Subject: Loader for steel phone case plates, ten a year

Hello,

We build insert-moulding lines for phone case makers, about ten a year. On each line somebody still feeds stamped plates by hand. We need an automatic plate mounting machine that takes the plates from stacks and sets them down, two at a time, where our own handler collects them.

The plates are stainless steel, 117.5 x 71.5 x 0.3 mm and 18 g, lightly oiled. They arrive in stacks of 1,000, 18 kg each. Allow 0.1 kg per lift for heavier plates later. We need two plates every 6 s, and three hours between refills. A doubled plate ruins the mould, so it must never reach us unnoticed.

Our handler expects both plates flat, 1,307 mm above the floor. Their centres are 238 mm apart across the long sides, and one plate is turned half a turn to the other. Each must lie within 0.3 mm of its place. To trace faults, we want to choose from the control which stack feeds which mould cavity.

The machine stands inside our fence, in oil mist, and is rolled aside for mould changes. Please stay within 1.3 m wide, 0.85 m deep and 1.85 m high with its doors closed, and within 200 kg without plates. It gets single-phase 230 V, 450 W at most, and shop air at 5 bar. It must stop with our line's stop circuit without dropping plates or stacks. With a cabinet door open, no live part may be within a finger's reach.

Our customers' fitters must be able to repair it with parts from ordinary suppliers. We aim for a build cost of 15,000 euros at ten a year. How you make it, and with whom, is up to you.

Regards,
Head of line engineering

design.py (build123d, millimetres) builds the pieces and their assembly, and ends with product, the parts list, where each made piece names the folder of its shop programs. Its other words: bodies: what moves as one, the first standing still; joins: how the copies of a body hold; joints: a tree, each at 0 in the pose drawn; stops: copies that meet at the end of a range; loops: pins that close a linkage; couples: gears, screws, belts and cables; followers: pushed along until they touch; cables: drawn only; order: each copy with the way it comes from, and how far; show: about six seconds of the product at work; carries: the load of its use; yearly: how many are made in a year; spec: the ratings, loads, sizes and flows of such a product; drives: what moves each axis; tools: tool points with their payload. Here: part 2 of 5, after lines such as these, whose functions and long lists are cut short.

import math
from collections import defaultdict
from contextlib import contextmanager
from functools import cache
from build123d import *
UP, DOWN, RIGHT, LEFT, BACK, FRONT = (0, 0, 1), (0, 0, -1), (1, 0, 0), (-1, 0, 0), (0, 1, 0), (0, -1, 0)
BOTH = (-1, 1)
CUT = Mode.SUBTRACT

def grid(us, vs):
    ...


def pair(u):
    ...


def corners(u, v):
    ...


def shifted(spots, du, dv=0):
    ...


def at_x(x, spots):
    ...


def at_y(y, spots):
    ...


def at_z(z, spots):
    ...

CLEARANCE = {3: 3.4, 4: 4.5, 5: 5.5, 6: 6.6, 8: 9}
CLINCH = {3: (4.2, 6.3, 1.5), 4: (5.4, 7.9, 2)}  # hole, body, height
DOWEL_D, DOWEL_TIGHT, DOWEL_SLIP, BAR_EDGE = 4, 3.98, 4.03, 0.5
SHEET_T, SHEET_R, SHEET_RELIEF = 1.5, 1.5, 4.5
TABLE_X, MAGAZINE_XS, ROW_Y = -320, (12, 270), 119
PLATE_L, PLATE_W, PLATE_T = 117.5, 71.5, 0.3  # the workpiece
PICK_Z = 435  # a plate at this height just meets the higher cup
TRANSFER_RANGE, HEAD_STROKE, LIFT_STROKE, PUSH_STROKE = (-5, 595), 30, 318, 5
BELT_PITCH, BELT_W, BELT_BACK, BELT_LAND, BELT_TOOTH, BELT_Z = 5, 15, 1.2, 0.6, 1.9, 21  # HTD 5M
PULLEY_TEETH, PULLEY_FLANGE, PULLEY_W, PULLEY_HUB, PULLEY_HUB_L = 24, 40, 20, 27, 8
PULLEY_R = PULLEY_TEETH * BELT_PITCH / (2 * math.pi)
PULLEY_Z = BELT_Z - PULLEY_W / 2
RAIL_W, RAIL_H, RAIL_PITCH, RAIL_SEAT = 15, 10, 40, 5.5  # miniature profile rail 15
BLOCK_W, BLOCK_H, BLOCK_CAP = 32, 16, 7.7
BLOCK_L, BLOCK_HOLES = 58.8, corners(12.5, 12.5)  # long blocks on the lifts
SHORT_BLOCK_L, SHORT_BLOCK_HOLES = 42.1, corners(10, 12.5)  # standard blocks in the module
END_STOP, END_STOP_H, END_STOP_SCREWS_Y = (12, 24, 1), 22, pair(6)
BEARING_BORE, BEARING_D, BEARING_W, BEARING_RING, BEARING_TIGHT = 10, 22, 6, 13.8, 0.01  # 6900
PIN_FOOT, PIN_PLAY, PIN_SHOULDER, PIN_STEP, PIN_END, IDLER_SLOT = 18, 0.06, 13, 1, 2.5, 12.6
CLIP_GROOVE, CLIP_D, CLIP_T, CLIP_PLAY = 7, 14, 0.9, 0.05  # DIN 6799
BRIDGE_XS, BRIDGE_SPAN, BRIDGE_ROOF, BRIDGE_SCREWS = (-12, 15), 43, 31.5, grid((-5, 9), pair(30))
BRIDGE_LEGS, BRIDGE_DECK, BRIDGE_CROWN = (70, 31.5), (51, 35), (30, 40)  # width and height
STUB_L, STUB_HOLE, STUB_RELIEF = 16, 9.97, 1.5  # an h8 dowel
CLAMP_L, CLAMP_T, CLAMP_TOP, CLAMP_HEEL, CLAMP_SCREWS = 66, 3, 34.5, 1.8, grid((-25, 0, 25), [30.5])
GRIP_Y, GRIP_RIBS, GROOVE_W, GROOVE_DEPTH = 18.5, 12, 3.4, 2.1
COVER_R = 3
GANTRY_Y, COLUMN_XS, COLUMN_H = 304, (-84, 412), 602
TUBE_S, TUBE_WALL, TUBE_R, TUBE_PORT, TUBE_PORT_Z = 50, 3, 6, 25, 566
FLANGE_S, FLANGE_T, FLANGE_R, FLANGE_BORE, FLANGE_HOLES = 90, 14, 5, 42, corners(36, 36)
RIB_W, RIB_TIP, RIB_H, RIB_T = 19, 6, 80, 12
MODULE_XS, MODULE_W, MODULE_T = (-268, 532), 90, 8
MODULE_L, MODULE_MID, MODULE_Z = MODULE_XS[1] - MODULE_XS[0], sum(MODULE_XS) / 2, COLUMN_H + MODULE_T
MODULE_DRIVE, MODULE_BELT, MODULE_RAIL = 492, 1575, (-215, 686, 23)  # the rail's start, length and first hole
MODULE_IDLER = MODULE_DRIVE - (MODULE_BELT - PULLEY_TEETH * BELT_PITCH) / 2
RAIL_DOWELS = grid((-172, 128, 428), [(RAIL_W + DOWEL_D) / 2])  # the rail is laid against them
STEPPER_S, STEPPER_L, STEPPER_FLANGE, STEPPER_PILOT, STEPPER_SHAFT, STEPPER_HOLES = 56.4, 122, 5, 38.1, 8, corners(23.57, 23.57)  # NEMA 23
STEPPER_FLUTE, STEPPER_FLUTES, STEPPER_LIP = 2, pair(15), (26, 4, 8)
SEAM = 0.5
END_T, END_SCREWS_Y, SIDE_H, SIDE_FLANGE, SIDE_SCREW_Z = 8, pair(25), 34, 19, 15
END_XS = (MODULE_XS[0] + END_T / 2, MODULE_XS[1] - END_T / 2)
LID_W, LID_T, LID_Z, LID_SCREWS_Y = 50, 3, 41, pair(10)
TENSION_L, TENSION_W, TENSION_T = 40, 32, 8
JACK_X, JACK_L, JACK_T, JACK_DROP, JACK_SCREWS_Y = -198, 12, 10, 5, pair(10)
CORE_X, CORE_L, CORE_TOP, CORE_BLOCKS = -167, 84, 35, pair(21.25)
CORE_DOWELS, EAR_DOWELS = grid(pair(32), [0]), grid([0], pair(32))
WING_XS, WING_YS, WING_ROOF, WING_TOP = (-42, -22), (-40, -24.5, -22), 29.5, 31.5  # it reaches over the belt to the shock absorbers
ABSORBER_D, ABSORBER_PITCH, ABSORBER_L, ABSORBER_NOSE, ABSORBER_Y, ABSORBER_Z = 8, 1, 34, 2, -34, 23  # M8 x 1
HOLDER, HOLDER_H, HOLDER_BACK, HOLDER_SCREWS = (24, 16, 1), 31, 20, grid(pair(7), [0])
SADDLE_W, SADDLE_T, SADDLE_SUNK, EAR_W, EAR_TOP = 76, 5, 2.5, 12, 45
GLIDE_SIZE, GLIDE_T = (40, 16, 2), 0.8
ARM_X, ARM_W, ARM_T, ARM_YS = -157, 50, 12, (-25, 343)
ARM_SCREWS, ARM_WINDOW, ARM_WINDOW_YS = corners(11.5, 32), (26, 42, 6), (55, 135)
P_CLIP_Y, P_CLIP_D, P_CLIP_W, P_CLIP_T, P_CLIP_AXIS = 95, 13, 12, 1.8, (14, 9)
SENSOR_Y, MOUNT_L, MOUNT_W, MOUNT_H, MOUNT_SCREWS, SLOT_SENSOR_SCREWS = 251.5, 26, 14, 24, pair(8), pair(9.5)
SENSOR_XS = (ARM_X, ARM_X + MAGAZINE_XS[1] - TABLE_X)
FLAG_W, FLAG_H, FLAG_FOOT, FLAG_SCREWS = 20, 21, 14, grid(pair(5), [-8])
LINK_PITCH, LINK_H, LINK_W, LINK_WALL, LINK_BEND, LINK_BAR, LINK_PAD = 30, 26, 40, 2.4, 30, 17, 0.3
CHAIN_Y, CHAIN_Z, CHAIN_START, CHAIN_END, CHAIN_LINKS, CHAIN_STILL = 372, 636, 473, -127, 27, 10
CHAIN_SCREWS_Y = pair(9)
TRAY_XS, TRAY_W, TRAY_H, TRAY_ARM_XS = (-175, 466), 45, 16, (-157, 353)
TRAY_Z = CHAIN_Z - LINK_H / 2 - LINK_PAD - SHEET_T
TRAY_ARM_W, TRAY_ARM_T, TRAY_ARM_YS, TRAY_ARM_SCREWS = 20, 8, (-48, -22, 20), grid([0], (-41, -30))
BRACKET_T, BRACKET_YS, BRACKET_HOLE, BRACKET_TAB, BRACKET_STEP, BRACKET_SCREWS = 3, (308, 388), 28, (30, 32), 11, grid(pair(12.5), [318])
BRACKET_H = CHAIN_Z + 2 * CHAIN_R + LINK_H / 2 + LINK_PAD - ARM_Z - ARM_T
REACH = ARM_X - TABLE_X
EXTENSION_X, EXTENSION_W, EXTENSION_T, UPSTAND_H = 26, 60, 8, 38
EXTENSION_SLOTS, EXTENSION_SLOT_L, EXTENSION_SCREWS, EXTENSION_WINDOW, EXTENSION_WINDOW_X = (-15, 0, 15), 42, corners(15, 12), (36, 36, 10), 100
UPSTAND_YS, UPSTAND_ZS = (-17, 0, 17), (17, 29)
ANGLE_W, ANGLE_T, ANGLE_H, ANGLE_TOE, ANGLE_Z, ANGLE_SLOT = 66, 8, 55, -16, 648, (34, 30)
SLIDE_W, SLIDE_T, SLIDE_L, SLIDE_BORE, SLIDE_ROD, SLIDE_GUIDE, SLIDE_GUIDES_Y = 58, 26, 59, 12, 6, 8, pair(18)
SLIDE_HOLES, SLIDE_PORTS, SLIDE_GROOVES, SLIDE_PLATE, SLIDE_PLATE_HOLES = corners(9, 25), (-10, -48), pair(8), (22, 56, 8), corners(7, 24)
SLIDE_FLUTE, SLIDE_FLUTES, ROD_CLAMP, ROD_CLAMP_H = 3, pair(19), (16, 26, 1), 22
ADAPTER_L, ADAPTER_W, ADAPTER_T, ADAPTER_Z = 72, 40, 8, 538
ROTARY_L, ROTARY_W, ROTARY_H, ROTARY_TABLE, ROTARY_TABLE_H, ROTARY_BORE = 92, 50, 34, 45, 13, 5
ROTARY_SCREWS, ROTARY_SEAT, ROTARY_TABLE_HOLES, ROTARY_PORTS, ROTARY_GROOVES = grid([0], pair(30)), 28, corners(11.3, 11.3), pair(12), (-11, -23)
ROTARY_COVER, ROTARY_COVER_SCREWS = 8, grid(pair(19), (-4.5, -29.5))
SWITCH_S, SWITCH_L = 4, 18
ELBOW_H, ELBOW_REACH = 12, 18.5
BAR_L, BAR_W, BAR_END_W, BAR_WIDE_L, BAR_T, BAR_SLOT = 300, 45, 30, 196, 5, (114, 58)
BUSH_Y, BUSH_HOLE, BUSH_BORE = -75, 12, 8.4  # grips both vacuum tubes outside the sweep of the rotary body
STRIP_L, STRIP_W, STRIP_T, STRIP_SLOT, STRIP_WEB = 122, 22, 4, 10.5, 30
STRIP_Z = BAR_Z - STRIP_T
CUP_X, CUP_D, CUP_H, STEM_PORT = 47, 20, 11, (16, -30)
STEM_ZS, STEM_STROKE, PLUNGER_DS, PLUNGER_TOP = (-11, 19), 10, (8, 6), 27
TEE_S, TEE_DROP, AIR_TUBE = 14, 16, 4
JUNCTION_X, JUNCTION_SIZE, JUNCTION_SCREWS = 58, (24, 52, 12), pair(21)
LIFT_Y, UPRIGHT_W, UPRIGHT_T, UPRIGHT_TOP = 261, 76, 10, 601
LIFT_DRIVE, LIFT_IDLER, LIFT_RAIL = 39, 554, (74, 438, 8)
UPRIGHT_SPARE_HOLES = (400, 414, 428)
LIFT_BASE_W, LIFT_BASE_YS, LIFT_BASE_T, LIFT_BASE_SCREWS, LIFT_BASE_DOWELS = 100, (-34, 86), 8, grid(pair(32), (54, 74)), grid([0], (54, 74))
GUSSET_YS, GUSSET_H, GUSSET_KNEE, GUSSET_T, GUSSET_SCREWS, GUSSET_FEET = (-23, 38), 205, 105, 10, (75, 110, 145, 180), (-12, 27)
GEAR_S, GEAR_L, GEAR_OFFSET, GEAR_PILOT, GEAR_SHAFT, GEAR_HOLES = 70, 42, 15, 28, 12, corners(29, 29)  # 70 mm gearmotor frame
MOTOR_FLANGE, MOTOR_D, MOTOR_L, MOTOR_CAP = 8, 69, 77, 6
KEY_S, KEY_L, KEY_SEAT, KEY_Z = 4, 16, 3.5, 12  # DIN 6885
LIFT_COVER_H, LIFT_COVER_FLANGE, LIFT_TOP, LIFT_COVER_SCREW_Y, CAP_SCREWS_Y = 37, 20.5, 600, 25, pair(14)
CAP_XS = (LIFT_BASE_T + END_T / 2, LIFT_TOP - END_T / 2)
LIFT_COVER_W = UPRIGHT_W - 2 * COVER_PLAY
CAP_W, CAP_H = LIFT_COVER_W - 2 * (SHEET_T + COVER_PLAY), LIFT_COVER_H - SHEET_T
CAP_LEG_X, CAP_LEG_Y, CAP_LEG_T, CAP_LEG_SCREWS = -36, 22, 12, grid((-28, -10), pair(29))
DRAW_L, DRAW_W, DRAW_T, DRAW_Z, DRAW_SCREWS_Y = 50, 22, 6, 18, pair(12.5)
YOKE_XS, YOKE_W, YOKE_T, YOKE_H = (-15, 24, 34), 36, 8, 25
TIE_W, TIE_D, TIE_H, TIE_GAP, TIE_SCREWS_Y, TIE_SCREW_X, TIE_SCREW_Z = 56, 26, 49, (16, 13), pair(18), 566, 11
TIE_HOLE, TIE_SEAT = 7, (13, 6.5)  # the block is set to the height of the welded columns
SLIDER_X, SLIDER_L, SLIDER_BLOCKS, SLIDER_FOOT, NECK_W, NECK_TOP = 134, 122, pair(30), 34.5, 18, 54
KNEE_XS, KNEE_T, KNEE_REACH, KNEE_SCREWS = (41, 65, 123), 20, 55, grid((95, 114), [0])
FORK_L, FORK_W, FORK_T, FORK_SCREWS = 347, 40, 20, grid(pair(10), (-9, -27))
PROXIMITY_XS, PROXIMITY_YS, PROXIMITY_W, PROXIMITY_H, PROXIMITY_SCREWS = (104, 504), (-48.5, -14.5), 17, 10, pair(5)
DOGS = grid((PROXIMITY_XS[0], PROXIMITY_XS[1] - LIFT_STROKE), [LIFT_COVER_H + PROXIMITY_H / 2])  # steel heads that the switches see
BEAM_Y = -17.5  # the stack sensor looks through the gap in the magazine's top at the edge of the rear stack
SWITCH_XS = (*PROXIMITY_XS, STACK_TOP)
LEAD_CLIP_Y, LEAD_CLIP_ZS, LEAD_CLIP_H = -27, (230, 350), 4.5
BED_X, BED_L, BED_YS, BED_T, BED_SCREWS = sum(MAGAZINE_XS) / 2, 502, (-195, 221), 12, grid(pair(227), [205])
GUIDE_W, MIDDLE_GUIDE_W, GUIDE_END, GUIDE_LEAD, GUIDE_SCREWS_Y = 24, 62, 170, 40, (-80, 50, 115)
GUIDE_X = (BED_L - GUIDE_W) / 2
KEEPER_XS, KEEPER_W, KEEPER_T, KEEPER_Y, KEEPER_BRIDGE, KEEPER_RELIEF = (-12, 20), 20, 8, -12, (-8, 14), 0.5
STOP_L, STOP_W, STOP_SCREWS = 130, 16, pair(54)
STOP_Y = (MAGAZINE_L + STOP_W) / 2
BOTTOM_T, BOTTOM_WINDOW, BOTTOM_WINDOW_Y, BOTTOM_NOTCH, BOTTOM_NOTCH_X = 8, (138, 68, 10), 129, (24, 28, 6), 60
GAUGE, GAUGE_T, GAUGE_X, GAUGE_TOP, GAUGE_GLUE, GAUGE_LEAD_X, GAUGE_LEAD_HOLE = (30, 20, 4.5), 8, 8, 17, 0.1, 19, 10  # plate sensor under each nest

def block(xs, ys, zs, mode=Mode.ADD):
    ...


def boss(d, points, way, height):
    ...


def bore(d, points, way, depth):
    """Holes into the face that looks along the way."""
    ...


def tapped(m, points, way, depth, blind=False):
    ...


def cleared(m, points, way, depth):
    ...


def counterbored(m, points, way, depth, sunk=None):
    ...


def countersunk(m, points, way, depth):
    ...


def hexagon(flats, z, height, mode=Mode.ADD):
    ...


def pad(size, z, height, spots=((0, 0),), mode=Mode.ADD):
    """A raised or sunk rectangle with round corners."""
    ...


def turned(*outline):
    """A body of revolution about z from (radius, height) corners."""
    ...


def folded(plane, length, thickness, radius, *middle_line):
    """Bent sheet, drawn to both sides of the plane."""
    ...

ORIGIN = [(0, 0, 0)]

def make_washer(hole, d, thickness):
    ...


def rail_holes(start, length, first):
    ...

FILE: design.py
@cache
def make_rail(length, first):
    with BuildPart() as rail:
        block((0, length), pair(RAIL_W / 2), (0, RAIL_H))
        for side in BOTH:
            block((0, length), (side * 6.3, side * RAIL_W), (5.5, 8), CUT)
        bore(3.5, at_z(RAIL_H, rail_holes(0, length, first)), UP, RAIL_H)
        bore(6, at_z(RAIL_H, rail_holes(0, length, first)), UP, RAIL_H - RAIL_SEAT)
    return rail.part


def rail_block(length, holes):
    with BuildPart() as carriage:
        block(pair(length / 2 - BLOCK_CAP), pair(BLOCK_W / 2), (4, BLOCK_H))
        block(pair(length / 2), pair(BLOCK_W / 2 - 0.5), (4, BLOCK_H - 0.6))
        block(pair(length / 2), pair(RAIL_W / 2 + 0.03), (0, RAIL_H + 0.03), CUT)
        for side in BOTH:
            block(pair(length / 2), (side * 6.33, side * 8), (5.53, 7.97))
        tapped(3, at_z(BLOCK_H, holes), UP, 4.5)
    return carriage.part


@cache
def make_rail_block():
    return rail_block(BLOCK_L, BLOCK_HOLES)


@cache
def make_short_rail_block():
    return rail_block(SHORT_BLOCK_L, SHORT_BLOCK_HOLES)


@cache
def make_end_stop():
    with BuildPart() as stop:
        pad(END_STOP, 0, END_STOP_H)
        cleared(5, at_z(END_STOP_H, grid([0], END_STOP_SCREWS_Y)), UP, END_STOP_H)
    return stop.part


def toothed_wheel():
    with BuildSketch(Plane.XY.offset(1.5)) as teeth:
        Circle(PULLEY_R - BELT_LAND)
        with PolarLocations(PULLEY_R - BELT_LAND, PULLEY_TEETH):
            Polygon((0.5, 1.9), (-GROOVE_DEPTH, 1.1), (-GROOVE_DEPTH, -1.1), (0.5, -1.9), align=None, mode=CUT)
    extrude(teeth.sketch, amount=PULLEY_W - 3)
    boss(PULLEY_FLANGE, [(0, 0, 0), (0, 0, PULLEY_W - 1.5)], UP, 1.5)


PULLEY_SCREW = [(PULLEY_HUB / 2, 0, -PULLEY_HUB_L / 2)]


@cache
def make_drive_pulley(shaft, keyed):
    with BuildPart() as pulley:
        toothed_wheel()
        boss(PULLEY_HUB, ORIGIN, DOWN, PULLEY_HUB_L)
        Hole(shaft / 2)
        if keyed:
            block((0, shaft / 2 + 1.8), pair(KEY_S / 2), (-PULLEY_HUB_L, PULLEY_W), CUT)
        bore(BEARING_D - 2, [(0, 0, PULLEY_W)], UP, BEARING_W + STUB_RELIEF)
        bore(BEARING_D - BEARING_TIGHT, [(0, 0, PULLEY_W)], UP, BEARING_W)
        tapped(4, PULLEY_SCREW, RIGHT, PULLEY_HUB / 2)
    return pulley.part


@cache
def make_pulley_bridge():
    """It stands over a drive pulley; its stub carries the bearing in the pulley's outer end, and so the pull of the belt."""
    with BuildPart() as bridge:
        for width, height in (BRIDGE_LEGS, BRIDGE_DECK, BRIDGE_CROWN):
            block(BRIDGE_XS, pair(width / 2), (0, height))
        block(BRIDGE_XS, pair(BRIDGE_SPAN / 2), (0, BRIDGE_ROOF), CUT)
        Hole(STUB_HOLE / 2)
        counterbored(4, at_z(BRIDGE_LEGS[1], BRIDGE_SCREWS), UP, BRIDGE_LEGS[1])
    return bridge.part


@cache
def make_idler_pulley():
    with BuildPart() as pulley:
        toothed_wheel()
        Hole(BEARING_D / 2 - 1)
        bore(BEARING_D - BEARING_TIGHT, ORIGIN, DOWN, BEARING_W)
        bore(BEARING_D - BEARING_TIGHT, [(0, 0, PULLEY_W)], UP, BEARING_W)
    return pulley.part


@cache
def make_bearing_inner_ring():
    return make_washer(BEARING_BORE, BEARING_RING, BEARING_W)


@cache
def make_bearing_outer_ring():
    return make_washer(BEARING_RING + 0.1, BEARING_D, BEARING_W)


@cache
def make_bearing_spacer():
    return make_washer(BEARING_BORE + 0.2, PIN_SHOULDER, PULLEY_W - 2 * BEARING_W)


@cache
def make_e_clip():
    with BuildPart() as clip:
        boss(CLIP_D, ORIGIN, UP, CLIP_T)
        Hole(CLIP_GROOVE / 2)
        block((0, CLIP_D / 2), pair(2.9), (0, CLIP_T), CUT)
    return clip.part


@cache
def make_idler_pin():
    foot, shoulder, seat, groove = (PIN_FOOT - PIN_PLAY) / 2, PIN_SHOULDER / 2, BEARING_BORE / 2, CLIP_GROOVE / 2
    clip = PULLEY_Z + PULLEY_W
    end = clip + CLIP_T + PIN_END
    with BuildPart() as pin:
        turned((0, 0), (foot - BAR_EDGE, 0), (foot, BAR_EDGE), (foot, PULLEY_Z - PIN_STEP), (shoulder, PULLEY_Z - PIN_STEP), (shoulder, PULLEY_Z), (seat, PULLEY_Z), (seat, clip),
               (groove, clip), (groove, clip + CLIP_T + CLIP_PLAY), (seat, clip + CLIP_T + CLIP_PLAY), (seat, end - BAR_EDGE), (seat - BAR_EDGE, end), (0, end))
        tapped(6, ORIGIN, DOWN, 10.5, blind=True)
    return pin.part


@cache
def make_belt(span):
    """An endless belt round pulleys at 0 and span."""
    wrap = PULLEY_TEETH * BELT_PITCH / 2

    def spot(s, height):
        side, s = (1, s) if s < span + wrap else (-1, s - span - wrap)
        angle, r = max(s - span, 0) / PULLEY_R, PULLEY_R + height
        return span / 2 + side * (min(s, span) - span / 2 + r * math.sin(angle)), side * r * math.cos(angle)

    tooth = ((-1.6, -BELT_LAND), (-0.9, -BELT_LAND - BELT_TOOTH), (0.9, -BELT_LAND - BELT_TOOTH), (1.6, -BELT_LAND))
    length = 2 * (span + wrap)
    inside = [spot((k * BELT_PITCH + u) % length, height) for k in range(round(length / BELT_PITCH)) for u, height in tooth]
    with BuildPart() as belt:
        with BuildSketch(Plane.XY.offset(-BELT_W / 2)):
            with Locations((span / 2, 0)):
                SlotCenterToCenter(span, 2 * (PULLEY_R + BELT_BACK))
            Polygon(*inside[::-1], align=None, mode=CUT)
        extrude(amount=BELT_W)
    return belt.part


def belt_grip(top):
    """A cheek with ribs that lie between the belt's teeth, and the threads of the clamp above them."""
    cheek, height = GRIP_Y - GROOVE_DEPTH, BELT_Z + BELT_W / 2 - BLOCK_H
    block(pair(CLAMP_L / 2), (0, cheek), (0, top))
    with Locations((0, cheek, height / 2)):
        with GridLocations(BELT_PITCH, 0, GRIP_RIBS, 1):
            Box(BELT_PITCH - GROOVE_W, 2 * GROOVE_DEPTH, height)
    tapped(3, at_y(cheek, shifted(CLAMP_SCREWS, 0, -BLOCK_H)), BACK, 10, blind=True)


CLAMP_Y = PULLEY_R + BELT_BACK + CLAMP_T


@cache
def make_belt_clamp():
    """It stands on its heel and presses the belt's back."""
    with BuildPart() as clamp:
        block(pair(CLAMP_L / 2), (CLAMP_Y - CLAMP_T, CLAMP_Y), (BELT_Z - BELT_W / 2, CLAMP_TOP))
        block(pair(CLAMP_L / 2), (GRIP_Y - GROOVE_DEPTH, CLAMP_Y), (CLAMP_TOP - CLAMP_HEEL, CLAMP_TOP))
        cleared(3, at_y(CLAMP_Y, CLAMP_SCREWS), BACK, CLAMP_T)
    return clamp.part


# ======== Gantry
@cache
def make_column_tube():
    length = COLUMN_H - 2 * FLANGE_T
    with BuildPart() as tube:
        pad((TUBE_S, TUBE_S, TUBE_R), 0, length)
        pad((TUBE_S - 2 * TUBE_WALL, TUBE_S - 2 * TUBE_WALL, TUBE_R - TUBE_WALL), 0, length, mode=CUT)
        bore(TUBE_PORT, [(0, TUBE_S / 2, TUBE_PORT_Z - FLANGE_T)], BACK, TUBE_WALL)  # cable outlet
    return tube.part


@cache
def make_column_foot():
    with BuildPart() as flange:
        pad((FLANGE_S, FLANGE_S, FLANGE_R), 0, FLANGE_T)
        Hole(FLANGE_BORE / 2)
        cleared(6, at_z(FLANGE_T, FLANGE_HOLES), UP, FLANGE_T)
    return flange.part


@cache
def make_column_cap():
    with BuildPart() as flange:
        pad((FLANGE_S, FLANGE_S, FLANGE_R), 0, FLANGE_T)
        tapped(6, at_z(FLANGE_T, FLANGE_HOLES), UP, FLANGE_T)
    return flange.part


@cache
def make_column_rib():
    with BuildPart() as rib:
        with BuildSketch():
            Polygon((4, 0), (RIB_W, 0), (RIB_TIP, RIB_H), (0, RIB_H), (0, 4), align=None)
        extrude(amount=RIB_T / 2, both=True)
    return rib.part


TIE_SCREWS = [(x + u, LIFT_Y + UPRIGHT_T + TIE_SCREW_Z - GANTRY_Y) for x in MAGAZINE_XS for u in TIE_SCREWS_Y]
CAP_SCREWS = [spot for x in COLUMN_XS for spot in shifted(FLANGE_HOLES, x)]
TRAY_ARM_HOLES = [spot for x in TRAY_ARM_XS for spot in shifted(TRAY_ARM_SCREWS, x, CHAIN_Y - GANTRY_Y)]
MOUNT_HOLES = [(x + u, -MODULE_T / 2) for x in SENSOR_XS for u in MOUNT_SCREWS]
ABSORBERS = [(CORE_X + travel + face, side) for travel, face, side in zip(TRANSFER_RANGE, WING_XS, BOTH)]  # nose, and the way to the tail
HOLDER_HOLES = [spot for x, side in ABSORBERS for spot in shifted(HOLDER_SCREWS, x + side * HOLDER_BACK, ABSORBER_Y)]
CORE_SCREWS = [spot for x in CORE_BLOCKS for spot in shifted(SHORT_BLOCK_HOLES, x)]


@cache
def make_module_base():
    with BuildPart() as base:
        with BuildSketch():
            with Locations((MODULE_MID, 0)):
                Rectangle(MODULE_L, MODULE_W)
            with Locations((MODULE_IDLER, 0)):
                SlotOverall(IDLER_SLOT, CLEARANCE[6], mode=CUT)
            with Locations((MODULE_DRIVE, 0)):
                Circle((STEPPER_PILOT + 0.1) / 2, mode=CUT)  # NEMA 23 pilot
        extrude(amount=-MODULE_T)
        tapped(3, at_z(0, rail_holes(*MODULE_RAIL)), UP, MODULE_T)
        tapped(4, at_z(0, [(MODULE_DRIVE - x, y) for x, y in BRIDGE_SCREWS] + grid([JACK_X], JACK_SCREWS_Y) + TRAY_ARM_HOLES), UP, MODULE_T)
        countersunk(4, at_z(-MODULE_T, HOLDER_HOLES), DOWN, MODULE_T)
        bore(DOWEL_TIGHT, at_z(0, RAIL_DOWELS), UP, MODULE_T)
        tapped(5, at_z(0, shifted(STEPPER_HOLES, MODULE_DRIVE)), UP, MODULE_T)
        cleared(4, at_z(0, grid(END_XS, END_SCREWS_Y)), UP, MODULE_T)
        cleared(5, at_z(0, TIE_SCREWS), UP, MODULE_T)
        cleared(6, at_z(0, CAP_SCREWS), UP, MODULE_T)
        tapped(3, at_y(-MODULE_W / 2, MOUNT_HOLES), FRONT, 7, blind=True)
    return base.part


@cache
def make_module_end_cap():
    side, shoulder = MODULE_W / 2 - SHEET_T, SIDE_H - SHEET_T
    with BuildPart() as cap:
        with BuildSketch(Plane.YZ) as outline:
            Rectangle(2 * side, shoulder, align=(Align.CENTER, Align.MIN))
            Rectangle(LID_W - 6, LID_Z, align=(Align.CENTER, Align.MIN))
            fillet(outline.vertices().group_by(Axis.Y)[1], COVER_R + 0.5)
        extrude(amount=END_T / 2, both=True)
        tapped(4, at_z(0, grid([0], END_SCREWS_Y)), DOWN, 10, blind=True)
        tapped(3, at_z(LID_Z, grid([0], LID_SCREWS_Y)), UP, 8, blind=True)
        for way in BOTH:
            tapped(3, [(0, way * side, SIDE_SCREW_Z)], (0, way, 0), 8, blind=True)
    return cap.part


@cache
def make_module_side_cover():
    middle = SHEET_T / 2
    with BuildPart() as cover:
        folded(Plane.YZ, MODULE_L, SHEET_T, COVER_R, (middle, 0), (middle, SIDE_H - middle), (SIDE_FLANGE, SIDE_H - middle))
        cleared(3, at_y(0, grid(pair((MODULE_L - END_T) / 2), [SIDE_SCREW_Z])), FRONT, SHEET_T)
    return cover.part


@cache
def make_module_top_cover():
    with BuildPart() as cover:
        pad((MODULE_L, LID_W, 1), 0, LID_T)
        cleared(3, at_z(LID_T, grid(pair((MODULE_L - END_T) / 2), LID_SCREWS_Y)), UP, LID_T)
    return cover.part


@cache
def make_tension_plate():
    with BuildPart() as plate:
        pad((TENSION_L, TENSION_W, 2), 0, -TENSION_T)
        cleared(6, ORIGIN, UP, TENSION_T)
    return plate.part


@cache
def make_jack_block():
    with BuildPart() as jack:
        pad((JACK_L, TENSION_W, 2), 0, -JACK_T)
        cleared(4, at_z(0, grid([0], JACK_SCREWS_Y)), UP, JACK_T)
        tapped(4, [(JACK_L / 2, 0, -JACK_DROP)], RIGHT, JACK_L)
    return jack.part


@cache
def make_stepper_motor():
    with BuildPart() as motor:
        pad((STEPPER_S, STEPPER_S, 4), 0, -STEPPER_L)
        pad((20, 20, 4.8), -STEPPER_FLANGE, -STEPPER_L, corners(STEPPER_S / 2 + 0.5, STEPPER_S / 2 + 0.5), CUT)
        bore(STEPPER_FLUTE, at_z(-STEPPER_FLANGE, grid(STEPPER_FLUTES, pair(STEPPER_S / 2)) + grid(pair(STEPPER_S / 2), STEPPER_FLUTES)), UP, STEPPER_L)
        with Locations((-STEPPER_S / 2, 0, -STEPPER_L)):  # lip of the encoder's cover
            Box(STEPPER_LIP[1], STEPPER_LIP[0], STEPPER_LIP[2], align=(Align.MAX, Align.CENTER, Align.MIN))
        boss(STEPPER_PILOT, ORIGIN, UP, 1.6)
        bore(5.2, at_z(0, STEPPER_HOLES), UP, STEPPER_FLANGE)
        bore(STEPPER_SHAFT + 0.06, [(0, 0, 1.6)], UP, 102)
        bore(36.4, [(0, 0, -14.9)], UP, 75.2)  # room of the rotor
    return motor.part


@cache
def make_stepper_rotor():
    with BuildPart() as rotor:
        boss(STEPPER_SHAFT, [(0, 0, -100)], UP, 130)
        chamfer(rotor.edges().sort_by(Axis.Z)[-1], 0.5)
        boss(36, [(0, 0, -90)], UP, 75)
        block((STEPPER_SHAFT / 2 - 0.5, STEPPER_SHAFT), pair(4), (5, 30), CUT)
    return rotor.part


@cache
def make_carriage_core():
    height, (tip, neck, flank) = CORE_TOP - BLOCK_H, WING_YS
    with BuildPart() as core:
        block(pair(CORE_L / 2), pair(BLOCK_W / 2), (0, height))
        block(WING_XS, (neck, 0), (WING_ROOF - BLOCK_H, height))
        block(WING_XS, (tip, flank), (0, WING_TOP - BLOCK_H))
        belt_grip(height)
        cleared(3, at_z(height, CORE_SCREWS), UP, height)
        bore(DOWEL_TIGHT, at_z(height, CORE_DOWELS), UP, height)
    return core.part


@cache
def make_absorber_holder():
    with BuildPart() as holder:
        pad(HOLDER, 0, HOLDER_H)
        tapped(ABSORBER_D, [(HOLDER[0] / 2, 0, ABSORBER_Z)], RIGHT, HOLDER[0])
        tapped(4, at_z(0, HOLDER_SCREWS), DOWN, 10, blind=True)
    return holder.part


@cache
def make_shock_absorber():
    with BuildPart() as absorber:
        turned((0, 0), (3.3, 0), (3.3, ABSORBER_NOSE), (ABSORBER_D / 2, ABSORBER_NOSE), (ABSORBER_D / 2, ABSORBER_L), (0, ABSORBER_L))
        hexagon(3, ABSORBER_L, -3, CUT)
    return absorber.part


@cache
def make_carriage_saddle():
    arm, height = ARM_X - CORE_X, EAR_TOP - CORE_TOP
    with BuildPart() as saddle:
        block(pair(CORE_L / 2), pair(SADDLE_W / 2), (0, SADDLE_T))
        for side in BOTH:
            block((arm - ARM_W / 2, arm + ARM_W / 2), (side * (SADDLE_W / 2 - EAR_W), side * SADDLE_W / 2), (0, height))
        counterbored(3, at_z(SADDLE_T, CORE_SCREWS), UP, SADDLE_T, SADDLE_SUNK)
        tapped(5, at_z(height, shifted(ARM_SCREWS, arm)), UP, height)
        bore(DOWEL_SLIP, at_z(SADDLE_T, CORE_DOWELS), UP, SADDLE_T)
        bore(DOWEL_TIGHT, at_z(height, shifted(EAR_DOWELS, arm)), UP, height)
    return saddle.part


@cache
def make_glide_pad():
    """The long top cover rests on it where it sags."""
    with BuildPart() as glide:
        pad(GLIDE_SIZE, 0, GLIDE_T)
    return glide.part


@cache
def make_sensor_mount():
    with BuildPart() as mount:
        block(pair(MOUNT_L / 2), (-MOUNT_W, 0), (0, MOUNT_H))
        cleared(3, at_y(-MOUNT_W, grid(MOUNT_SCREWS, [MODULE_T / 2])), FRONT, MOUNT_W)
        tapped(3, at_z(MOUNT_H, grid(SLOT_SENSOR_SCREWS, [SENSOR_Y - GANTRY_Y + MODULE_W / 2])), UP, 7, blind=True)
    return mount.part


@cache
def make_slot_sensor():
    with BuildPart() as sensor:
        pad((MOUNT_L, 13, 2), 0, 3)
        block(pair(5), pair(6.5), (0, 16))
        block(pair(5), pair(2.5), (5, 16), CUT)
        cleared(3, at_z(3, grid(SLOT_SENSOR_SCREWS, [0])), UP, 3)
    return sensor.part


@cache
def make_sensor_flag():
    with BuildPart() as flag:
        folded(Plane.YZ, FLAG_W, SHEET_T, SHEET_R, (-FLAG_FOOT, -SHEET_T / 2), (0, -SHEET_T / 2), (0, -FLAG_H))
        cleared(3, at_z(0, FLAG_SCREWS), UP, SHEET_T)
    return flag.part


def chain_link():
    """Outer cheeks with eyes at the origin, inner cheeks with pins one pitch on, and two cross bars."""
    r, outer = LINK_H / 2, LINK_W / 2 - LINK_WALL
    inner = outer - LINK_WALL - 0.2
    for side in BOTH:
        for y, eye, xs in ((outer, 0, (0, LINK_PITCH - r - 0.2)), (inner, LINK_PITCH, (r + 0.2, LINK_PITCH))):
            boss(LINK_H, [(eye, side * y, 0)], (0, side, 0), LINK_WALL)
            block(xs, (side * y, side * (y + LINK_WALL)), pair(r))
        block((r + 0.2, LINK_PITCH - r - 0.2), (side * inner, side * LINK_W / 2), pair(r))
        boss(6, [(LINK_PITCH, side * inner, 0)], (0, side, 0), LINK_W / 2 - inner)
        block((LINK_BAR - 3, LINK_BAR + 3), pair(inner), (side * (r - 2), side * r))
    bore(6.2, [(0, LINK_W / 2, 0)], BACK, LINK_W)


@cache
def make_chain_link():
    with BuildPart() as link:
        chain_link()
    return link.part


CHAIN_END_HOLES = at_z(LINK_H / 2 + LINK_PAD, grid([LINK_BAR], CHAIN_SCREWS_Y))


@cache
def make_chain_end():
    with BuildPart() as link:
        chain_link()
        block((LINK_BAR - 6, LINK_BAR + 6), pair(14.5), (LINK_H / 2 - 4.5, LINK_H / 2 + LINK_PAD))
        tapped(4, CHAIN_END_HOLES, UP, 5)
    return link.part


TRAY_SCREWS = grid(TRAY_ARM_XS, CHAIN_SCREWS_Y)
TRAY_CHAIN_SCREWS = grid([CHAIN_START - LINK_BAR], CHAIN_SCREWS_Y)


@cache
def make_chain_tray():
    edge, middle = (TRAY_W - SHEET_T) / 2, SHEET_T / 2
    with BuildPart() as tray:
        folded(Plane.YZ.offset(sum(TRAY_XS) / 2), TRAY_XS[1] - TRAY_XS[0], SHEET_T, 1, (-edge, TRAY_H), (-edge, middle), (edge, middle), (edge, TRAY_H))
        cleared(4, at_z(SHEET_T, TRAY_SCREWS + TRAY_CHAIN_SCREWS), UP, SHEET_T)
    return tray.part


@cache
def make_tray_arm():
    heel, step, toe = TRAY_ARM_YS
    with BuildPart() as arm:
        block(pair(TRAY_ARM_W / 2), (heel, toe), (-TRAY_ARM_T, 0))
        block(pair(TRAY_ARM_W / 2), (step, toe), (0, TRAY_Z - COLUMN_H))
        cleared(4, at_z(0, TRAY_ARM_SCREWS), UP, TRAY_ARM_T)
        tapped(4, at_z(TRAY_Z - COLUMN_H, grid([0], CHAIN_SCREWS_Y)), UP, 8, blind=True)
    return arm.part


BRACKET_CHAIN_SCREWS = shifted(grid([CHAIN_END + LINK_BAR - ARM_X], CHAIN_SCREWS_Y), 0, CHAIN_Y)


@cache
def make_chain_bracket():
    middle = BRACKET_T / 2
    web, top = ARM_YS[1] - middle, BRACKET_H + middle
    with BuildPart() as bracket:
        folded(Plane.YZ, ARM_W, BRACKET_T, BRACKET_T, (BRACKET_YS[0], middle), (web, middle), (web, top), (BRACKET_YS[1], top))
        pad((2 * BRACKET_TAB[0], BRACKET_TAB[1], 3), BRACKET_H, BRACKET_T, [(ARM_W / 2, CHAIN_Y)])  # the flange lies over the end link, not inside the chain
        block((-ARM_W / 2, ARM_W / 2 - BRACKET_TAB[0]), BRACKET_YS, (BRACKET_H - BRACKET_STEP, BRACKET_H + BRACKET_T), CUT)
        bore(BRACKET_HOLE, [(0, ARM_YS[1], BRACKET_H / 2)], BACK, BRACKET_T)
        cleared(4, at_z(BRACKET_T, BRACKET_SCREWS) + at_z(BRACKET_H + BRACKET_T, BRACKET_CHAIN_SCREWS), UP, BRACKET_T)
    return bracket.part


# ======== Arm and head
@cache
def make_arm():
    with BuildPart() as arm:
        pad((ARM_W, ARM_YS[1] - ARM_YS[0], 2), 0, ARM_T, [(0, sum(ARM_YS) / 2)])
        pad(ARM_WINDOW, 0, ARM_T, grid([0], ARM_WINDOW_YS), CUT)
        counterbored(5, at_z(ARM_T, shifted(ARM_SCREWS, 0, GANTRY_Y)), UP, ARM_T)
        bore(DOWEL_SLIP, at_z(ARM_T, shifted(EAR_DOWELS, 0, GANTRY_Y)), UP, ARM_T)
        tapped(5, at_z(ARM_T, EXTENSION_SCREWS), UP, ARM_T)
        tapped(4, at_z(ARM_T, BRACKET_SCREWS), UP, ARM_T)
        tapped(3, at_z(ARM_T, shifted(FLAG_SCREWS, 0, SENSOR_Y)), UP, ARM_T)
        tapped(5, [(0, P_CLIP_Y, 0)], DOWN, 7.5, blind=True)
    return arm.part


@cache
def make_p_clip():
    x, z = P_CLIP_AXIS
    with BuildPart() as clip:
        boss(2 * z, [(x, -P_CLIP_W / 2, z)], BACK, P_CLIP_W)
        block((0, x), pair(P_CLIP_W / 2), (0, P_CLIP_T))
        boss(P_CLIP_W, ORIGIN, UP, P_CLIP_T)
        bore(P_CLIP_D, [(x, P_CLIP_W / 2, z)], BACK, P_CLIP_W)
        bore(5.3, ORIGIN, DOWN, P_CLIP_T)
    return clip.part


@cache
def make_extension():
    with BuildPart() as extension:
        block((EXTENSION_X, REACH + ARM_W / 2), pair(EXTENSION_W / 2), (0, EXTENSION_T))
        fillet(extension.edges().filter_by(Axis.Z).group_by(Axis.X)[-1], 4)
        block((EXTENSION_X, EXTENSION_X + EXTENSION_T), pair(EXTENSION_W / 2), (0, UPSTAND_H))
        with BuildSketch():
            with Locations(*shifted(grid(EXTENSION_SLOTS, [0]), REACH)):
                SlotOverall(EXTENSION_SLOT_L, CLEARANCE[5], rotation=90)
            with Locations((EXTENSION_WINDOW_X, 0)):
                RectangleRounded(*EXTENSION_WINDOW)
        extrude(amount=EXTENSION_T, mode=CUT)
        tapped(5, at_x(EXTENSION_X, grid(UPSTAND_YS, UPSTAND_ZS)), LEFT, EXTENSION_T)
        tapped(3, at_z(0, grid([JUNCTION_X], JUNCTION_SCREWS)), DOWN, 4.8, blind=True)
    return extension.part


@cache
def make_cylinder_angle():
    with BuildPart() as angle:
        with BuildSketch(Plane.YZ.offset(EXTENSION_X)) as leg:
            Rectangle(ANGLE_W, ANGLE_H, align=(Align.CENTER, Align.MIN))
            fillet(leg.vertices().group_by(Axis.Y)[-1], 4)
            with Locations(*grid(UPSTAND_YS, [ANGLE_SLOT[0]])):
                SlotOverall(ANGLE_SLOT[1], CLEARANCE[5], rotation=90, mode=CUT)
        extrude(amount=-ANGLE_T)
        block((ANGLE_TOE, EXTENSION_X), pair(ANGLE_W / 2), (0, ANGLE_T))
        counterbored(4, at_z(ANGLE_T, SLIDE_HOLES), UP, ANGLE_T)
    return angle.part


PISTON_Z, PISTON_T = -39, 6  # the piston's underside at full stroke
SLIDE_DROP = ADAPTER_Z + ADAPTER_T - ANGLE_Z
ROD_CLAMP_Z = SLIDE_DROP + SLIDE_PLATE[2]


@cache
def make_head_cylinder():
    with BuildPart() as body:
        pad((SLIDE_T, SLIDE_W, 1.5), 0, -SLIDE_L)
        with Locations(*at_z(-SLIDE_L / 2, grid(pair((SLIDE_T - SWITCH_S) / 2), SLIDE_GROOVES))):
            Box(SWITCH_S, SWITCH_S, SLIDE_L, mode=CUT)
        with Locations(*at_z(-SLIDE_L / 2, grid(pair((SLIDE_T - SLIDE_FLUTE) / 2), SLIDE_FLUTES))):
            Box(SLIDE_FLUTE, SLIDE_FLUTE, SLIDE_L, mode=CUT)
        pad([size + 0.6 for size in ROD_CLAMP], ROD_CLAMP_Z, ROD_CLAMP_H + HEAD_STROKE + 0.5, mode=CUT)
        bore(SLIDE_GUIDE + 0.06, at_z(0, grid([0], SLIDE_GUIDES_Y)), UP, SLIDE_L)
        bore(SLIDE_BORE, [(0, 0, PISTON_Z)], DOWN, HEAD_STROKE + PISTON_T)
        bore(SLIDE_ROD + 0.06, [(0, 0, PISTON_Z)], UP, SLIDE_L)
        tapped(4, at_z(0, SLIDE_HOLES), UP, 10)
        tapped(5, at_y(SLIDE_W / 2, grid([0], SLIDE_PORTS)), BACK, 5.5)
    return body.part


@cache
def make_head_cylinder_rods():
    with BuildPart() as rods:
        pad((*SLIDE_PLATE[:2], 2), SLIDE_DROP, SLIDE_PLATE[2])
        boss(SLIDE_GUIDE, at_z(SLIDE_DROP, grid([0], SLIDE_GUIDES_Y)), UP, -SLIDE_DROP - HEAD_STROKE - 1)
        boss(SLIDE_ROD, [(0, 0, SLIDE_DROP)], UP, PISTON_Z - SLIDE_DROP)
        boss(SLIDE_BORE - 0.06, [(0, 0, PISTON_Z)], UP, PISTON_T)
        pad(ROD_CLAMP, ROD_CLAMP_Z, ROD_CLAMP_H)
        for side in BOTH:
            bore(5, [(side * ROD_CLAMP[0] / 2, 0, ROD_CLAMP_Z + ROD_CLAMP_H / 2)], (side, 0, 0), 3)
        tapped(4, at_z(SLIDE_DROP, SLIDE_PLATE_HOLES), DOWN, SLIDE_PLATE[2])
    return rods.part


@cache
def make_reed_switch():
    with BuildPart() as switch:
        Box(SWITCH_S, SWITCH_S, SWITCH_L)
    return switch.part

@cache
def make_air_elbow():
    with BuildPart() as elbow:
        boss(5, ORIGIN, DOWN, 4)
        hexagon(8, 0, 4)
        boss(8, ORIGIN, UP, ELBOW_H)
        boss(10.5, [(-5.25, 0, ELBOW_H)], RIGHT, ELBOW_REACH + 5.25)
        bore(4, [(ELBOW_REACH, 0, ELBOW_H)], RIGHT, ELBOW_REACH + 2)
        bore(2.5, [(0, 0, -4)], DOWN, ELBOW_H + 4)
    return elbow.part


@cache
def make_head_adapter():
    with BuildPart() as adapter:
        pad((ADAPTER_W, ADAPTER_L, 2), 0, ADAPTER_T)
        counterbored(4, at_z(0, SLIDE_PLATE_HOLES), DOWN, ADAPTER_T)
        tapped(5, at_z(0, ROTARY_SCREWS), DOWN, ADAPTER_T)
    return adapter.part


@cache
def make_rotary_body():
    end = ROTARY_L / 2
    with BuildPart() as body:
        pad((ROTARY_W, ROTARY_L, 3), 0, -ROTARY_H)
        with Locations(*at_y(0, grid(pair((ROTARY_W - SWITCH_S) / 2), ROTARY_GROOVES))):
            Box(SWITCH_S, ROTARY_L - 16, SWITCH_S, mode=CUT)
        with BuildSketch(Plane.XZ.offset(end)):  # lock nuts of the stop bolts
            with Locations(*grid(ROTARY_PORTS, [-ROTARY_H / 2])):
                RegularPolygon(7, 6, major_radius=False)
        extrude(amount=6)
        boss(10, at_y(-end, grid(ROTARY_PORTS, [-ROTARY_H / 2])), FRONT, 22)
        for y in pair(end - ROTARY_COVER):  # seams of the end covers
            with BuildSketch(Plane.XZ.offset(y)):
                with Locations((0, -ROTARY_H / 2)):
                    Rectangle(ROTARY_W, ROTARY_H)
                    Rectangle(ROTARY_W - 2 * SEAM, ROTARY_H - 2 * SEAM, mode=CUT)
            extrude(amount=SEAM / 2, both=True, mode=CUT)
        for side in BOTH:  # their sunk screw heads
            with BuildSketch(Plane.XZ.offset(side * end)):
                with Locations(*ROTARY_COVER_SCREWS):
                    Circle(2.9)
                    Circle(2.4, mode=CUT)
                    RegularPolygon(1.3, 6)
            extrude(amount=-1.5 * side, mode=CUT)
        bore(16.06, ORIGIN, UP, ROTARY_H)
        bore(22.2, [(0, 0, -10.95)], UP, 12.1)  # room of the pinion
        counterbored(5, at_z(-ROTARY_H, ROTARY_SCREWS), DOWN, ROTARY_H, ROTARY_H - ROTARY_SEAT)
        tapped(5, at_y(end, grid(ROTARY_PORTS, [-ROTARY_H / 2])), BACK, 5.5)
    return body.part


@cache
def make_rotary_table():
    with BuildPart() as table:
        boss(ROTARY_TABLE, [(0, 0, -ROTARY_H - ROTARY_TABLE_H)], UP, ROTARY_TABLE_H - 0.5)
        boss(16, [(0, 0, -5)], DOWN, ROTARY_H)
        boss(22, [(0, 0, -11)], DOWN, 12)
        Hole(ROTARY_BORE / 2)
        tapped(5, at_z(-ROTARY_H - ROTARY_TABLE_H, ROTARY_TABLE_HOLES), DOWN, 9)
    return table.part


@cache
def make_cup_bar():
    taper = (BAR_W - BAR_END_W) / 2
    with BuildPart() as bar:
        with BuildSketch() as outline:
            Rectangle(BAR_W, BAR_WIDE_L + 2 * taper)
            chamfer(outline.vertices(), taper)
            RectangleRounded(BAR_END_W, BAR_L, 2)
            with Locations(*grid([0], pair(BAR_SLOT[0]))):
                SlotOverall(BAR_SLOT[1], CLEARANCE[5], rotation=90, mode=CUT)
        extrude(amount=BAR_T)
        cleared(5, at_z(BAR_T, ROTARY_TABLE_HOLES), UP, BAR_T)
        bore(BUSH_HOLE, [(0, BUSH_Y, BAR_T)], UP, BAR_T)
    return bar.part


@cache
def make_bar_bush():
    r, way = BUSH_HOLE / 2 + 0.1, BUSH_BORE / 2
    with BuildPart() as bush:
        turned((way, BAR_T - 0.5), (way, 0), (way + 1.5, -1.5), (r + 2, -1.5), (r + 2, 0), (r, 0), (r, BAR_T - 0.5))
    return bush.part


@cache
def make_cup_strip():
    with BuildPart() as strip:
        with BuildSketch():
            RectangleRounded(STRIP_L, STRIP_W, 2)
            with GridLocations(STRIP_L, 0, 2, 1):
                SlotOverall(STRIP_L - STRIP_WEB, STRIP_SLOT, mode=CUT)
        extrude(amount=STRIP_T)
        cleared(5, [(0, 0, STRIP_T)], UP, STRIP_T)
    return strip.part


CUP_TOP = PICK_Z + PLATE_T + CUP_H - STRIP_Z


@cache
def make_cup_stem():
    """The M10 x 1 sleeve of a sprung plunger."""
    (low, high), (thick, thin) = STEM_ZS, PLUNGER_DS
    with BuildPart() as stem:
        boss(10, [(0, 0, low)], UP, high - low)
        hexagon(15, 0, -5)
        Hole((thin + 0.06) / 2)
        bore(thick + 0.06, [(0, 0, low)], DOWN, STEM_STROKE - low + 5)
    return stem.part


@cache
def make_cup_plunger():
    collar, thick, thin = STEM_ZS[0] - STEM_STROKE, *(d / 2 for d in PLUNGER_DS)
    with BuildPart() as plunger:
        turned((0, CUP_TOP), (7, CUP_TOP), (7, collar - 3), (8.5, collar - 3), (8.5, collar), (thick, collar), (thick, 0), (thin, 0), (thin, PLUNGER_TOP), (0, PLUNGER_TOP))
        boss(8, [(0, 0, STEM_PORT[1])], RIGHT, STEM_PORT[0])  # push-in port
        bore(AIR_TUBE, at_y(0, [STEM_PORT]), RIGHT, 11)
        bore(2.5, at_y(0, [STEM_PORT]), RIGHT, STEM_PORT[0])
        bore(3, [(0, 0, CUP_TOP)], DOWN, 8)
    return plunger.part


@cache
def make_suction_cup():
    r = CUP_D / 2
    with BuildPart() as cup:
        turned((1.5, 0), (1.5, -7), (r - 1, -CUP_H), (r, -CUP_H), (r, 1 - CUP_H), (7, -5), (7.5, 0))
    return cup.part


@cache
def make_vacuum_tee():
    with BuildPart() as tee:
        pad((TEE_S, TEE_S, 2), 0, -TEE_DROP - 4)
        tapped(5, ORIGIN, UP, 8)
        bore(AIR_TUBE, [(TEE_S / 2, 0, -TEE_DROP)], RIGHT, TEE_S)
        bore(AIR_TUBE, [(0, -TEE_S / 2, -TEE_DROP)], FRONT, TEE_S / 2 - 2.5)
        bore(2.5, [(0, -TEE_S / 2, -TEE_DROP)], FRONT, TEE_S / 2)
    return tee.part


@cache
def make_plate_sensor():
    """It measures the metal in the nest through the nest's floor: no plate, one or two."""
    with BuildPart() as sensor:
        pad(GAUGE, 0, -GAUGE_T)
    return sensor.part


@cache
def make_junction_box():
    with BuildPart() as box:
        pad((*JUNCTION_SIZE[:2], 3), 0, -JUNCTION_SIZE[2])
        cleared(3, at_z(0, grid([0], JUNCTION_SCREWS)), UP, JUNCTION_SIZE[2])
        bore(5, at_z(-JUNCTION_SIZE[2], JUNCTION_SOCKETS), DOWN, 4)
    return box.part


JUNCTION_SOCKETS = grid([-7], pair(8)) + grid([4], pair(8))


# ======== Lifts
GUSSET_FOOT_SCREWS = grid(pair((UPRIGHT_W + GUSSET_T) / 2), GUSSET_FEET)
GEAR_SCREWS = shifted(GEAR_HOLES, GEAR_OFFSET)
END_STOP_XS = (SLIDER_X - (SLIDER_L + END_STOP[0]) / 2, SLIDER_X + LIFT_STROKE + (SLIDER_L + END_STOP[0]) / 2)
END_STOP_HOLES = grid(END_STOP_XS, END_STOP_SCREWS_Y)


@cache
def make_lift_base():
    with BuildPart() as base:
        pad((LIFT_BASE_W, LIFT_BASE_YS[1] - LIFT_BASE_YS[0], 2), 0, LIFT_BASE_T, [(0, sum(LIFT_BASE_YS) / 2)])
        countersunk(5, at_z(0, GUSSET_FOOT_SCREWS), DOWN, LIFT_BASE_T)
        cleared(5, at_z(0, LIFT_BASE_SCREWS), DOWN, LIFT_BASE_T)
        bore(DOWEL_SLIP, at_z(0, LIFT_BASE_DOWELS), DOWN, LIFT_BASE_T)
    return base.part


@cache
def make_lift_gusset():
    front, back = GUSSET_YS
    with BuildPart() as gusset:
        with BuildSketch(Plane.YZ):
            Polygon((front, LIFT_BASE_T), (back, LIFT_BASE_T), (back, GUSSET_KNEE), (UPRIGHT_T, GUSSET_H), (front, GUSSET_H), align=None)
        extrude(amount=GUSSET_T / 2, both=True)
        cleared(4, at_x(GUSSET_T / 2, grid([UPRIGHT_T / 2], GUSSET_SCREWS)), RIGHT, GUSSET_T)
        cleared(5, [(GUSSET_T / 2, PULLEY_HUB_L / 2 - PULLEY_Z, LIFT_DRIVE)], RIGHT, GUSSET_T)  # reaches the pulley's set screw
        tapped(5, at_z(LIFT_BASE_T, grid([0], GUSSET_FEET)), DOWN, 10, blind=True)
    return gusset.part


@cache
def make_lift_upright():
    with BuildPart() as upright:
        with BuildSketch():
            with Locations(((LIFT_BASE_T + UPRIGHT_TOP) / 2, 0)):
                Rectangle(UPRIGHT_TOP - LIFT_BASE_T, UPRIGHT_W)
            with Locations((LIFT_IDLER, 0)):
                SlotOverall(IDLER_SLOT, CLEARANCE[6], mode=CUT)
            with Locations((LIFT_DRIVE, 0)):
                Circle((GEAR_PILOT + 0.1) / 2, mode=CUT)
        extrude(amount=-UPRIGHT_T)
        tapped(3, at_z(0, rail_holes(*LIFT_RAIL)), UP, UPRIGHT_T)
        tapped(4, at_z(0, shifted(BRIDGE_SCREWS, LIFT_DRIVE)), UP, UPRIGHT_T)
        tapped(5, at_z(0, END_STOP_HOLES + shifted(CAP_LEG_SCREWS, CAP_XS[1])), UP, UPRIGHT_T)
        tapped(5, at_z(0, shifted(GEAR_SCREWS, LIFT_DRIVE) + grid([TIE_SCREW_X], TIE_SCREWS_Y)), UP, UPRIGHT_T)
        cleared(3, at_z(0, grid(CAP_XS[:1], CAP_SCREWS_Y)), UP, UPRIGHT_T)
        tapped(4, at_y(UPRIGHT_W / 2, grid(UPRIGHT_SPARE_HOLES, [-UPRIGHT_T / 2])), BACK, 12, blind=True)
        for side in BOTH:
            tapped(4, at_y(side * UPRIGHT_W / 2, grid(GUSSET_SCREWS, [-UPRIGHT_T / 2])), (0, side, 0), 12, blind=True)
    return upright.part


def lift_cap():
    with BuildSketch(Plane.YZ) as outline:
        Rectangle(CAP_W, CAP_H, align=(Align.CENTER, Align.MIN))
        fillet(outline.vertices().group_by(Axis.Y)[-1], COVER_R + 0.5)
    extrude(outline.sketch, amount=END_T / 2, both=True)
    tapped(3, at_z(CAP_H, grid([0], pair(LIFT_COVER_SCREW_Y))), UP, 8, blind=True)


@cache
def make_lift_cap():
    with BuildPart() as cap:
        lift_cap()
        tapped(3, at_z(0, grid([0], CAP_SCREWS_Y)), DOWN, 8, blind=True)
    return cap.part


@cache
def make_lift_top_cap():
    """The idler hangs on it; two legs lead that load into the upright."""
    with BuildPart() as cap:
        lift_cap()
        for side in BOTH:
            block((CAP_LEG_X, 0), (side * CAP_LEG_Y, side * CAP_W / 2), (0, CAP_LEG_T))
        cleared(5, at_z(CAP_LEG_T, CAP_LEG_SCREWS), UP, CAP_LEG_T)
        cleared(4, at_x(END_T / 2, grid(DRAW_SCREWS_Y, [DRAW_Z])), RIGHT, END_T)
    return cap.part


def lift_cover(switches):
    """The cover of the -y side; on the other side it lies end for end."""
    side, top, middle = (SHEET_T - LIFT_COVER_W) / 2, LIFT_COVER_H - SHEET_T / 2, sum(CAP_XS) / 2
    with BuildPart() as cover:
        folded(Plane.YZ, LIFT_TOP - LIFT_BASE_T, SHEET_T, COVER_R, (side, 0), (side, top), (LIFT_COVER_FLANGE - UPRIGHT_W / 2, top))
        cleared(3, [(x - middle, -LIFT_COVER_SCREW_Y, LIFT_COVER_H) for x in CAP_XS], UP, SHEET_T)
        for x in switches:
            bore(CLINCH[3][0], [(x + u - middle, -LIFT_COVER_SCREW_Y, LIFT_COVER_H) for u in PROXIMITY_SCREWS], UP, SHEET_T)
    return cover.part


@cache
def make_lift_cover():
    return lift_cover(())


@cache
def make_lift_switch_cover():
    return lift_cover(SWITCH_XS)


@cache
def make_draw_plate():
    with BuildPart() as plate:
        pad((DRAW_L, DRAW_W, 2), 0, DRAW_T)
        cleared(4, at_z(DRAW_T, grid(DRAW_SCREWS_Y, [0])), UP, DRAW_T)
    return plate.part


@cache
def make_idler_yoke():
    low, neck, top = YOKE_XS
    with BuildPart() as yoke:
        block((low, top), pair(YOKE_W / 2), (0, YOKE_T))
        block((neck, top), pair(YOKE_W / 2), (0, YOKE_H))
        bore(PIN_FOOT, [(0, 0, YOKE_T)], UP, YOKE_T)
        tapped(4, at_x(top, grid(DRAW_SCREWS_Y, [DRAW_Z])), RIGHT, top - neck)
    return yoke.part


@cache
def make_tie_block():
    with BuildPart() as tie:
        with BuildSketch():
            Rectangle(TIE_H, TIE_W, align=(Align.MAX, Align.CENTER))
            with Locations((-TIE_H, 0)):
                SlotOverall(2 * TIE_GAP[1], TIE_GAP[0], mode=CUT)  # reaches the idler's screw
        extrude(amount=-TIE_D)
        for d, depth in ((TIE_HOLE, TIE_D), TIE_SEAT):
            bore(d, at_z(-TIE_D, grid([TIE_SCREW_X - COLUMN_H], TIE_SCREWS_Y)), DOWN, depth)
        tapped(5, at_x(0, grid(TIE_SCREWS_Y, [-TIE_SCREW_Z])), RIGHT, 10, blind=True)
    return tie.part


SLIDER_SCREWS = [spot for x in SLIDER_BLOCKS for spot in shifted(BLOCK_HOLES, x)]


@cache
def make_lift_slider():
    foot, top = SLIDER_FOOT - BLOCK_H, NECK_TOP - BLOCK_H
    with BuildPart() as slider:
        block(pair(SLIDER_L / 2), pair(BLOCK_W / 2), (0, foot))
        block(pair(SLIDER_L / 2), pair(NECK_W / 2), (0, top))
        belt_grip(foot)
        cleared(3, at_z(foot, SLIDER_SCREWS), UP, foot)
        tapped(6, at_z(top, shifted(KNEE_SCREWS, -SLIDER_X)), UP, 16, blind=True)
        tapped(4, at_y(-NECK_W / 2, shifted(DOGS, -SLIDER_X, -BLOCK_H)), FRONT, 7.5, blind=True)
    return slider.part


@cache
def make_fork_bracket():
    """Its ledge lies on z = 0 and its back plate stands behind y = 0."""
    low, ledge, top = KNEE_XS
    with BuildPart() as bracket:
        block(pair(FORK_W / 2), (0, KNEE_T), (low - ledge, top - ledge))
        block(pair(FORK_W / 2), (KNEE_T - KNEE_REACH, 0), (low - ledge, 0))
        counterbored(6, [(u, 0, height - ledge) for height, u in KNEE_SCREWS], FRONT, KNEE_T)
        tapped(6, at_z(0, FORK_SCREWS), UP, ledge - low)
    return bracket.part


@cache
def make_fork():
    with BuildPart() as fork:
        pad((FORK_W, FORK_L, 3), 0, FORK_T, [(0, -FORK_L / 2)])
        counterbored(6, at_z(FORK_T, FORK_SCREWS), UP, FORK_T)
    return fork.part


@cache
def make_lift_gearhead():
    with BuildPart() as gearhead:
        pad((GEAR_S, GEAR_S, 3), 0, -GEAR_L, [(GEAR_OFFSET, 0)])
        boss(GEAR_PILOT, ORIGIN, UP, 3)
        cleared(5, at_z(0, GEAR_SCREWS), UP, GEAR_L)
        bore(GEAR_SHAFT + 0.06, [(0, 0, 3)], UP, 36)
        bore(34.4, [(0, 0, -11.9)], UP, 10.2)  # room of the output wheel
    return gearhead.part


@cache
def make_lift_motor():
    with BuildPart() as motor:
        boss(MOTOR_D, ORIGIN, DOWN, MOTOR_L)
        fillet(motor.edges().sort_by(Axis.Z)[0], 3)
        with BuildSketch(Plane.XY.offset(MOTOR_CAP - MOTOR_L)):  # seam of the end cap
            Circle(MOTOR_D / 2)
            Circle(MOTOR_D / 2 - SEAM, mode=CUT)
        extrude(amount=SEAM, mode=CUT)
        pad((GEAR_S, GEAR_S, 5), 0, -MOTOR_FLANGE)
        cleared(5, at_z(0, GEAR_HOLES), UP, MOTOR_FLANGE)
    return motor.part


def key_seat(mode):
    with BuildSketch(Plane.YZ.offset(KEY_SEAT)) as outline:
        with Locations((0, KEY_Z)):
            SlotOverall(KEY_L, KEY_S, rotation=90)
    extrude(outline.sketch, amount=KEY_S, mode=mode)


@cache
def make_lift_shaft():
    with BuildPart() as shaft:
        boss(GEAR_SHAFT, [(0, 0, -UPRIGHT_T - 32)], UP, 64)
        chamfer(shaft.edges().sort_by(Axis.Z)[-1], 0.5)
        boss(34, [(0, 0, -UPRIGHT_T - 22)], UP, 10)
        key_seat(CUT)
    return shaft.part


@cache
def make_parallel_key():
    with BuildPart() as key:
        key_seat(Mode.ADD)
    return key.part


def switch_case():
    pad((PROXIMITY_W, PROXIMITY_YS[1] - PROXIMITY_YS[0], 2), 0, PROXIMITY_H, [(0, sum(PROXIMITY_YS) / 2)])
    cleared(3, at_z(PROXIMITY_H, grid(PROXIMITY_SCREWS, [-LIFT_COVER_SCREW_Y])), UP, PROXIMITY_H)


@cache
def make_proximity_switch():
    with BuildPart() as switch:
        switch_case()
    return switch.part


@cache
def make_stack_sensor():
    with BuildPart() as sensor:
        switch_case()
        bore(3.5, [(0, BEAM_Y, PROXIMITY_H)], UP, 0.5)
    return sensor.part


@cache
def make_lead_clip():
    with BuildPart() as clip:
        pad((8, 16, 1), 0, 1)
        boss(8.6, [(0, -4, LEAD_CLIP_H)], BACK, 8)
        bore(6.2, [(0, 4, LEAD_CLIP_H)], BACK, 8)
        block(pair(1), pair(4), (LEAD_CLIP_H, 2 * LEAD_CLIP_H), CUT)
    return clip.part


# ======== Magazines
GUIDE_SCREWS = grid((-GUIDE_X, 0, GUIDE_X), GUIDE_SCREWS_Y)
STOP_HOLES = [(x - BED_X + u, STOP_Y) for x in MAGAZINE_XS for u in STOP_SCREWS]


@cache
def make_magazine_bed():
    with BuildPart() as bed:
        pad((BED_L, BED_YS[1] - BED_YS[0], 2), 0, BED_T, [(0, sum(BED_YS) / 2)])
        counterbored(6, at_z(BED_T, BED_SCREWS), UP, BED_T)
        tapped(5, at_z(BED_T, GUIDE_SCREWS + STOP_HOLES), UP, BED_T)
    return bed.part


def guide(width, taper, z, height, lip=0):
    """A strip beside the magazines, with a lead-in at the front, which runs on into a lip."""
    front, nose, edge = BED_YS[0], width / 2 - taper, width / 2 + lip
    full = front + GUIDE_LEAD * (taper + lip) / taper
    with BuildSketch(Plane.XY.offset(z)) as outline:
        Polygon((nose, front), (edge, full), (edge, GUIDE_END), (-edge, GUIDE_END), (-edge, full), (-nose, front), align=None)
    extrude(outline.sketch, amount=height)


@cache
def make_side_guide():
    with BuildPart() as strip:
        guide(GUIDE_W, 4, 0, BOTTOM_T)
        counterbored(5, at_z(BOTTOM_T, grid([0], GUIDE_SCREWS_Y)), UP, BOTTOM_T)
        tapped(5, [(0, KEEPER_Y, BOTTOM_T)], UP, BOTTOM_T)
    return strip.part
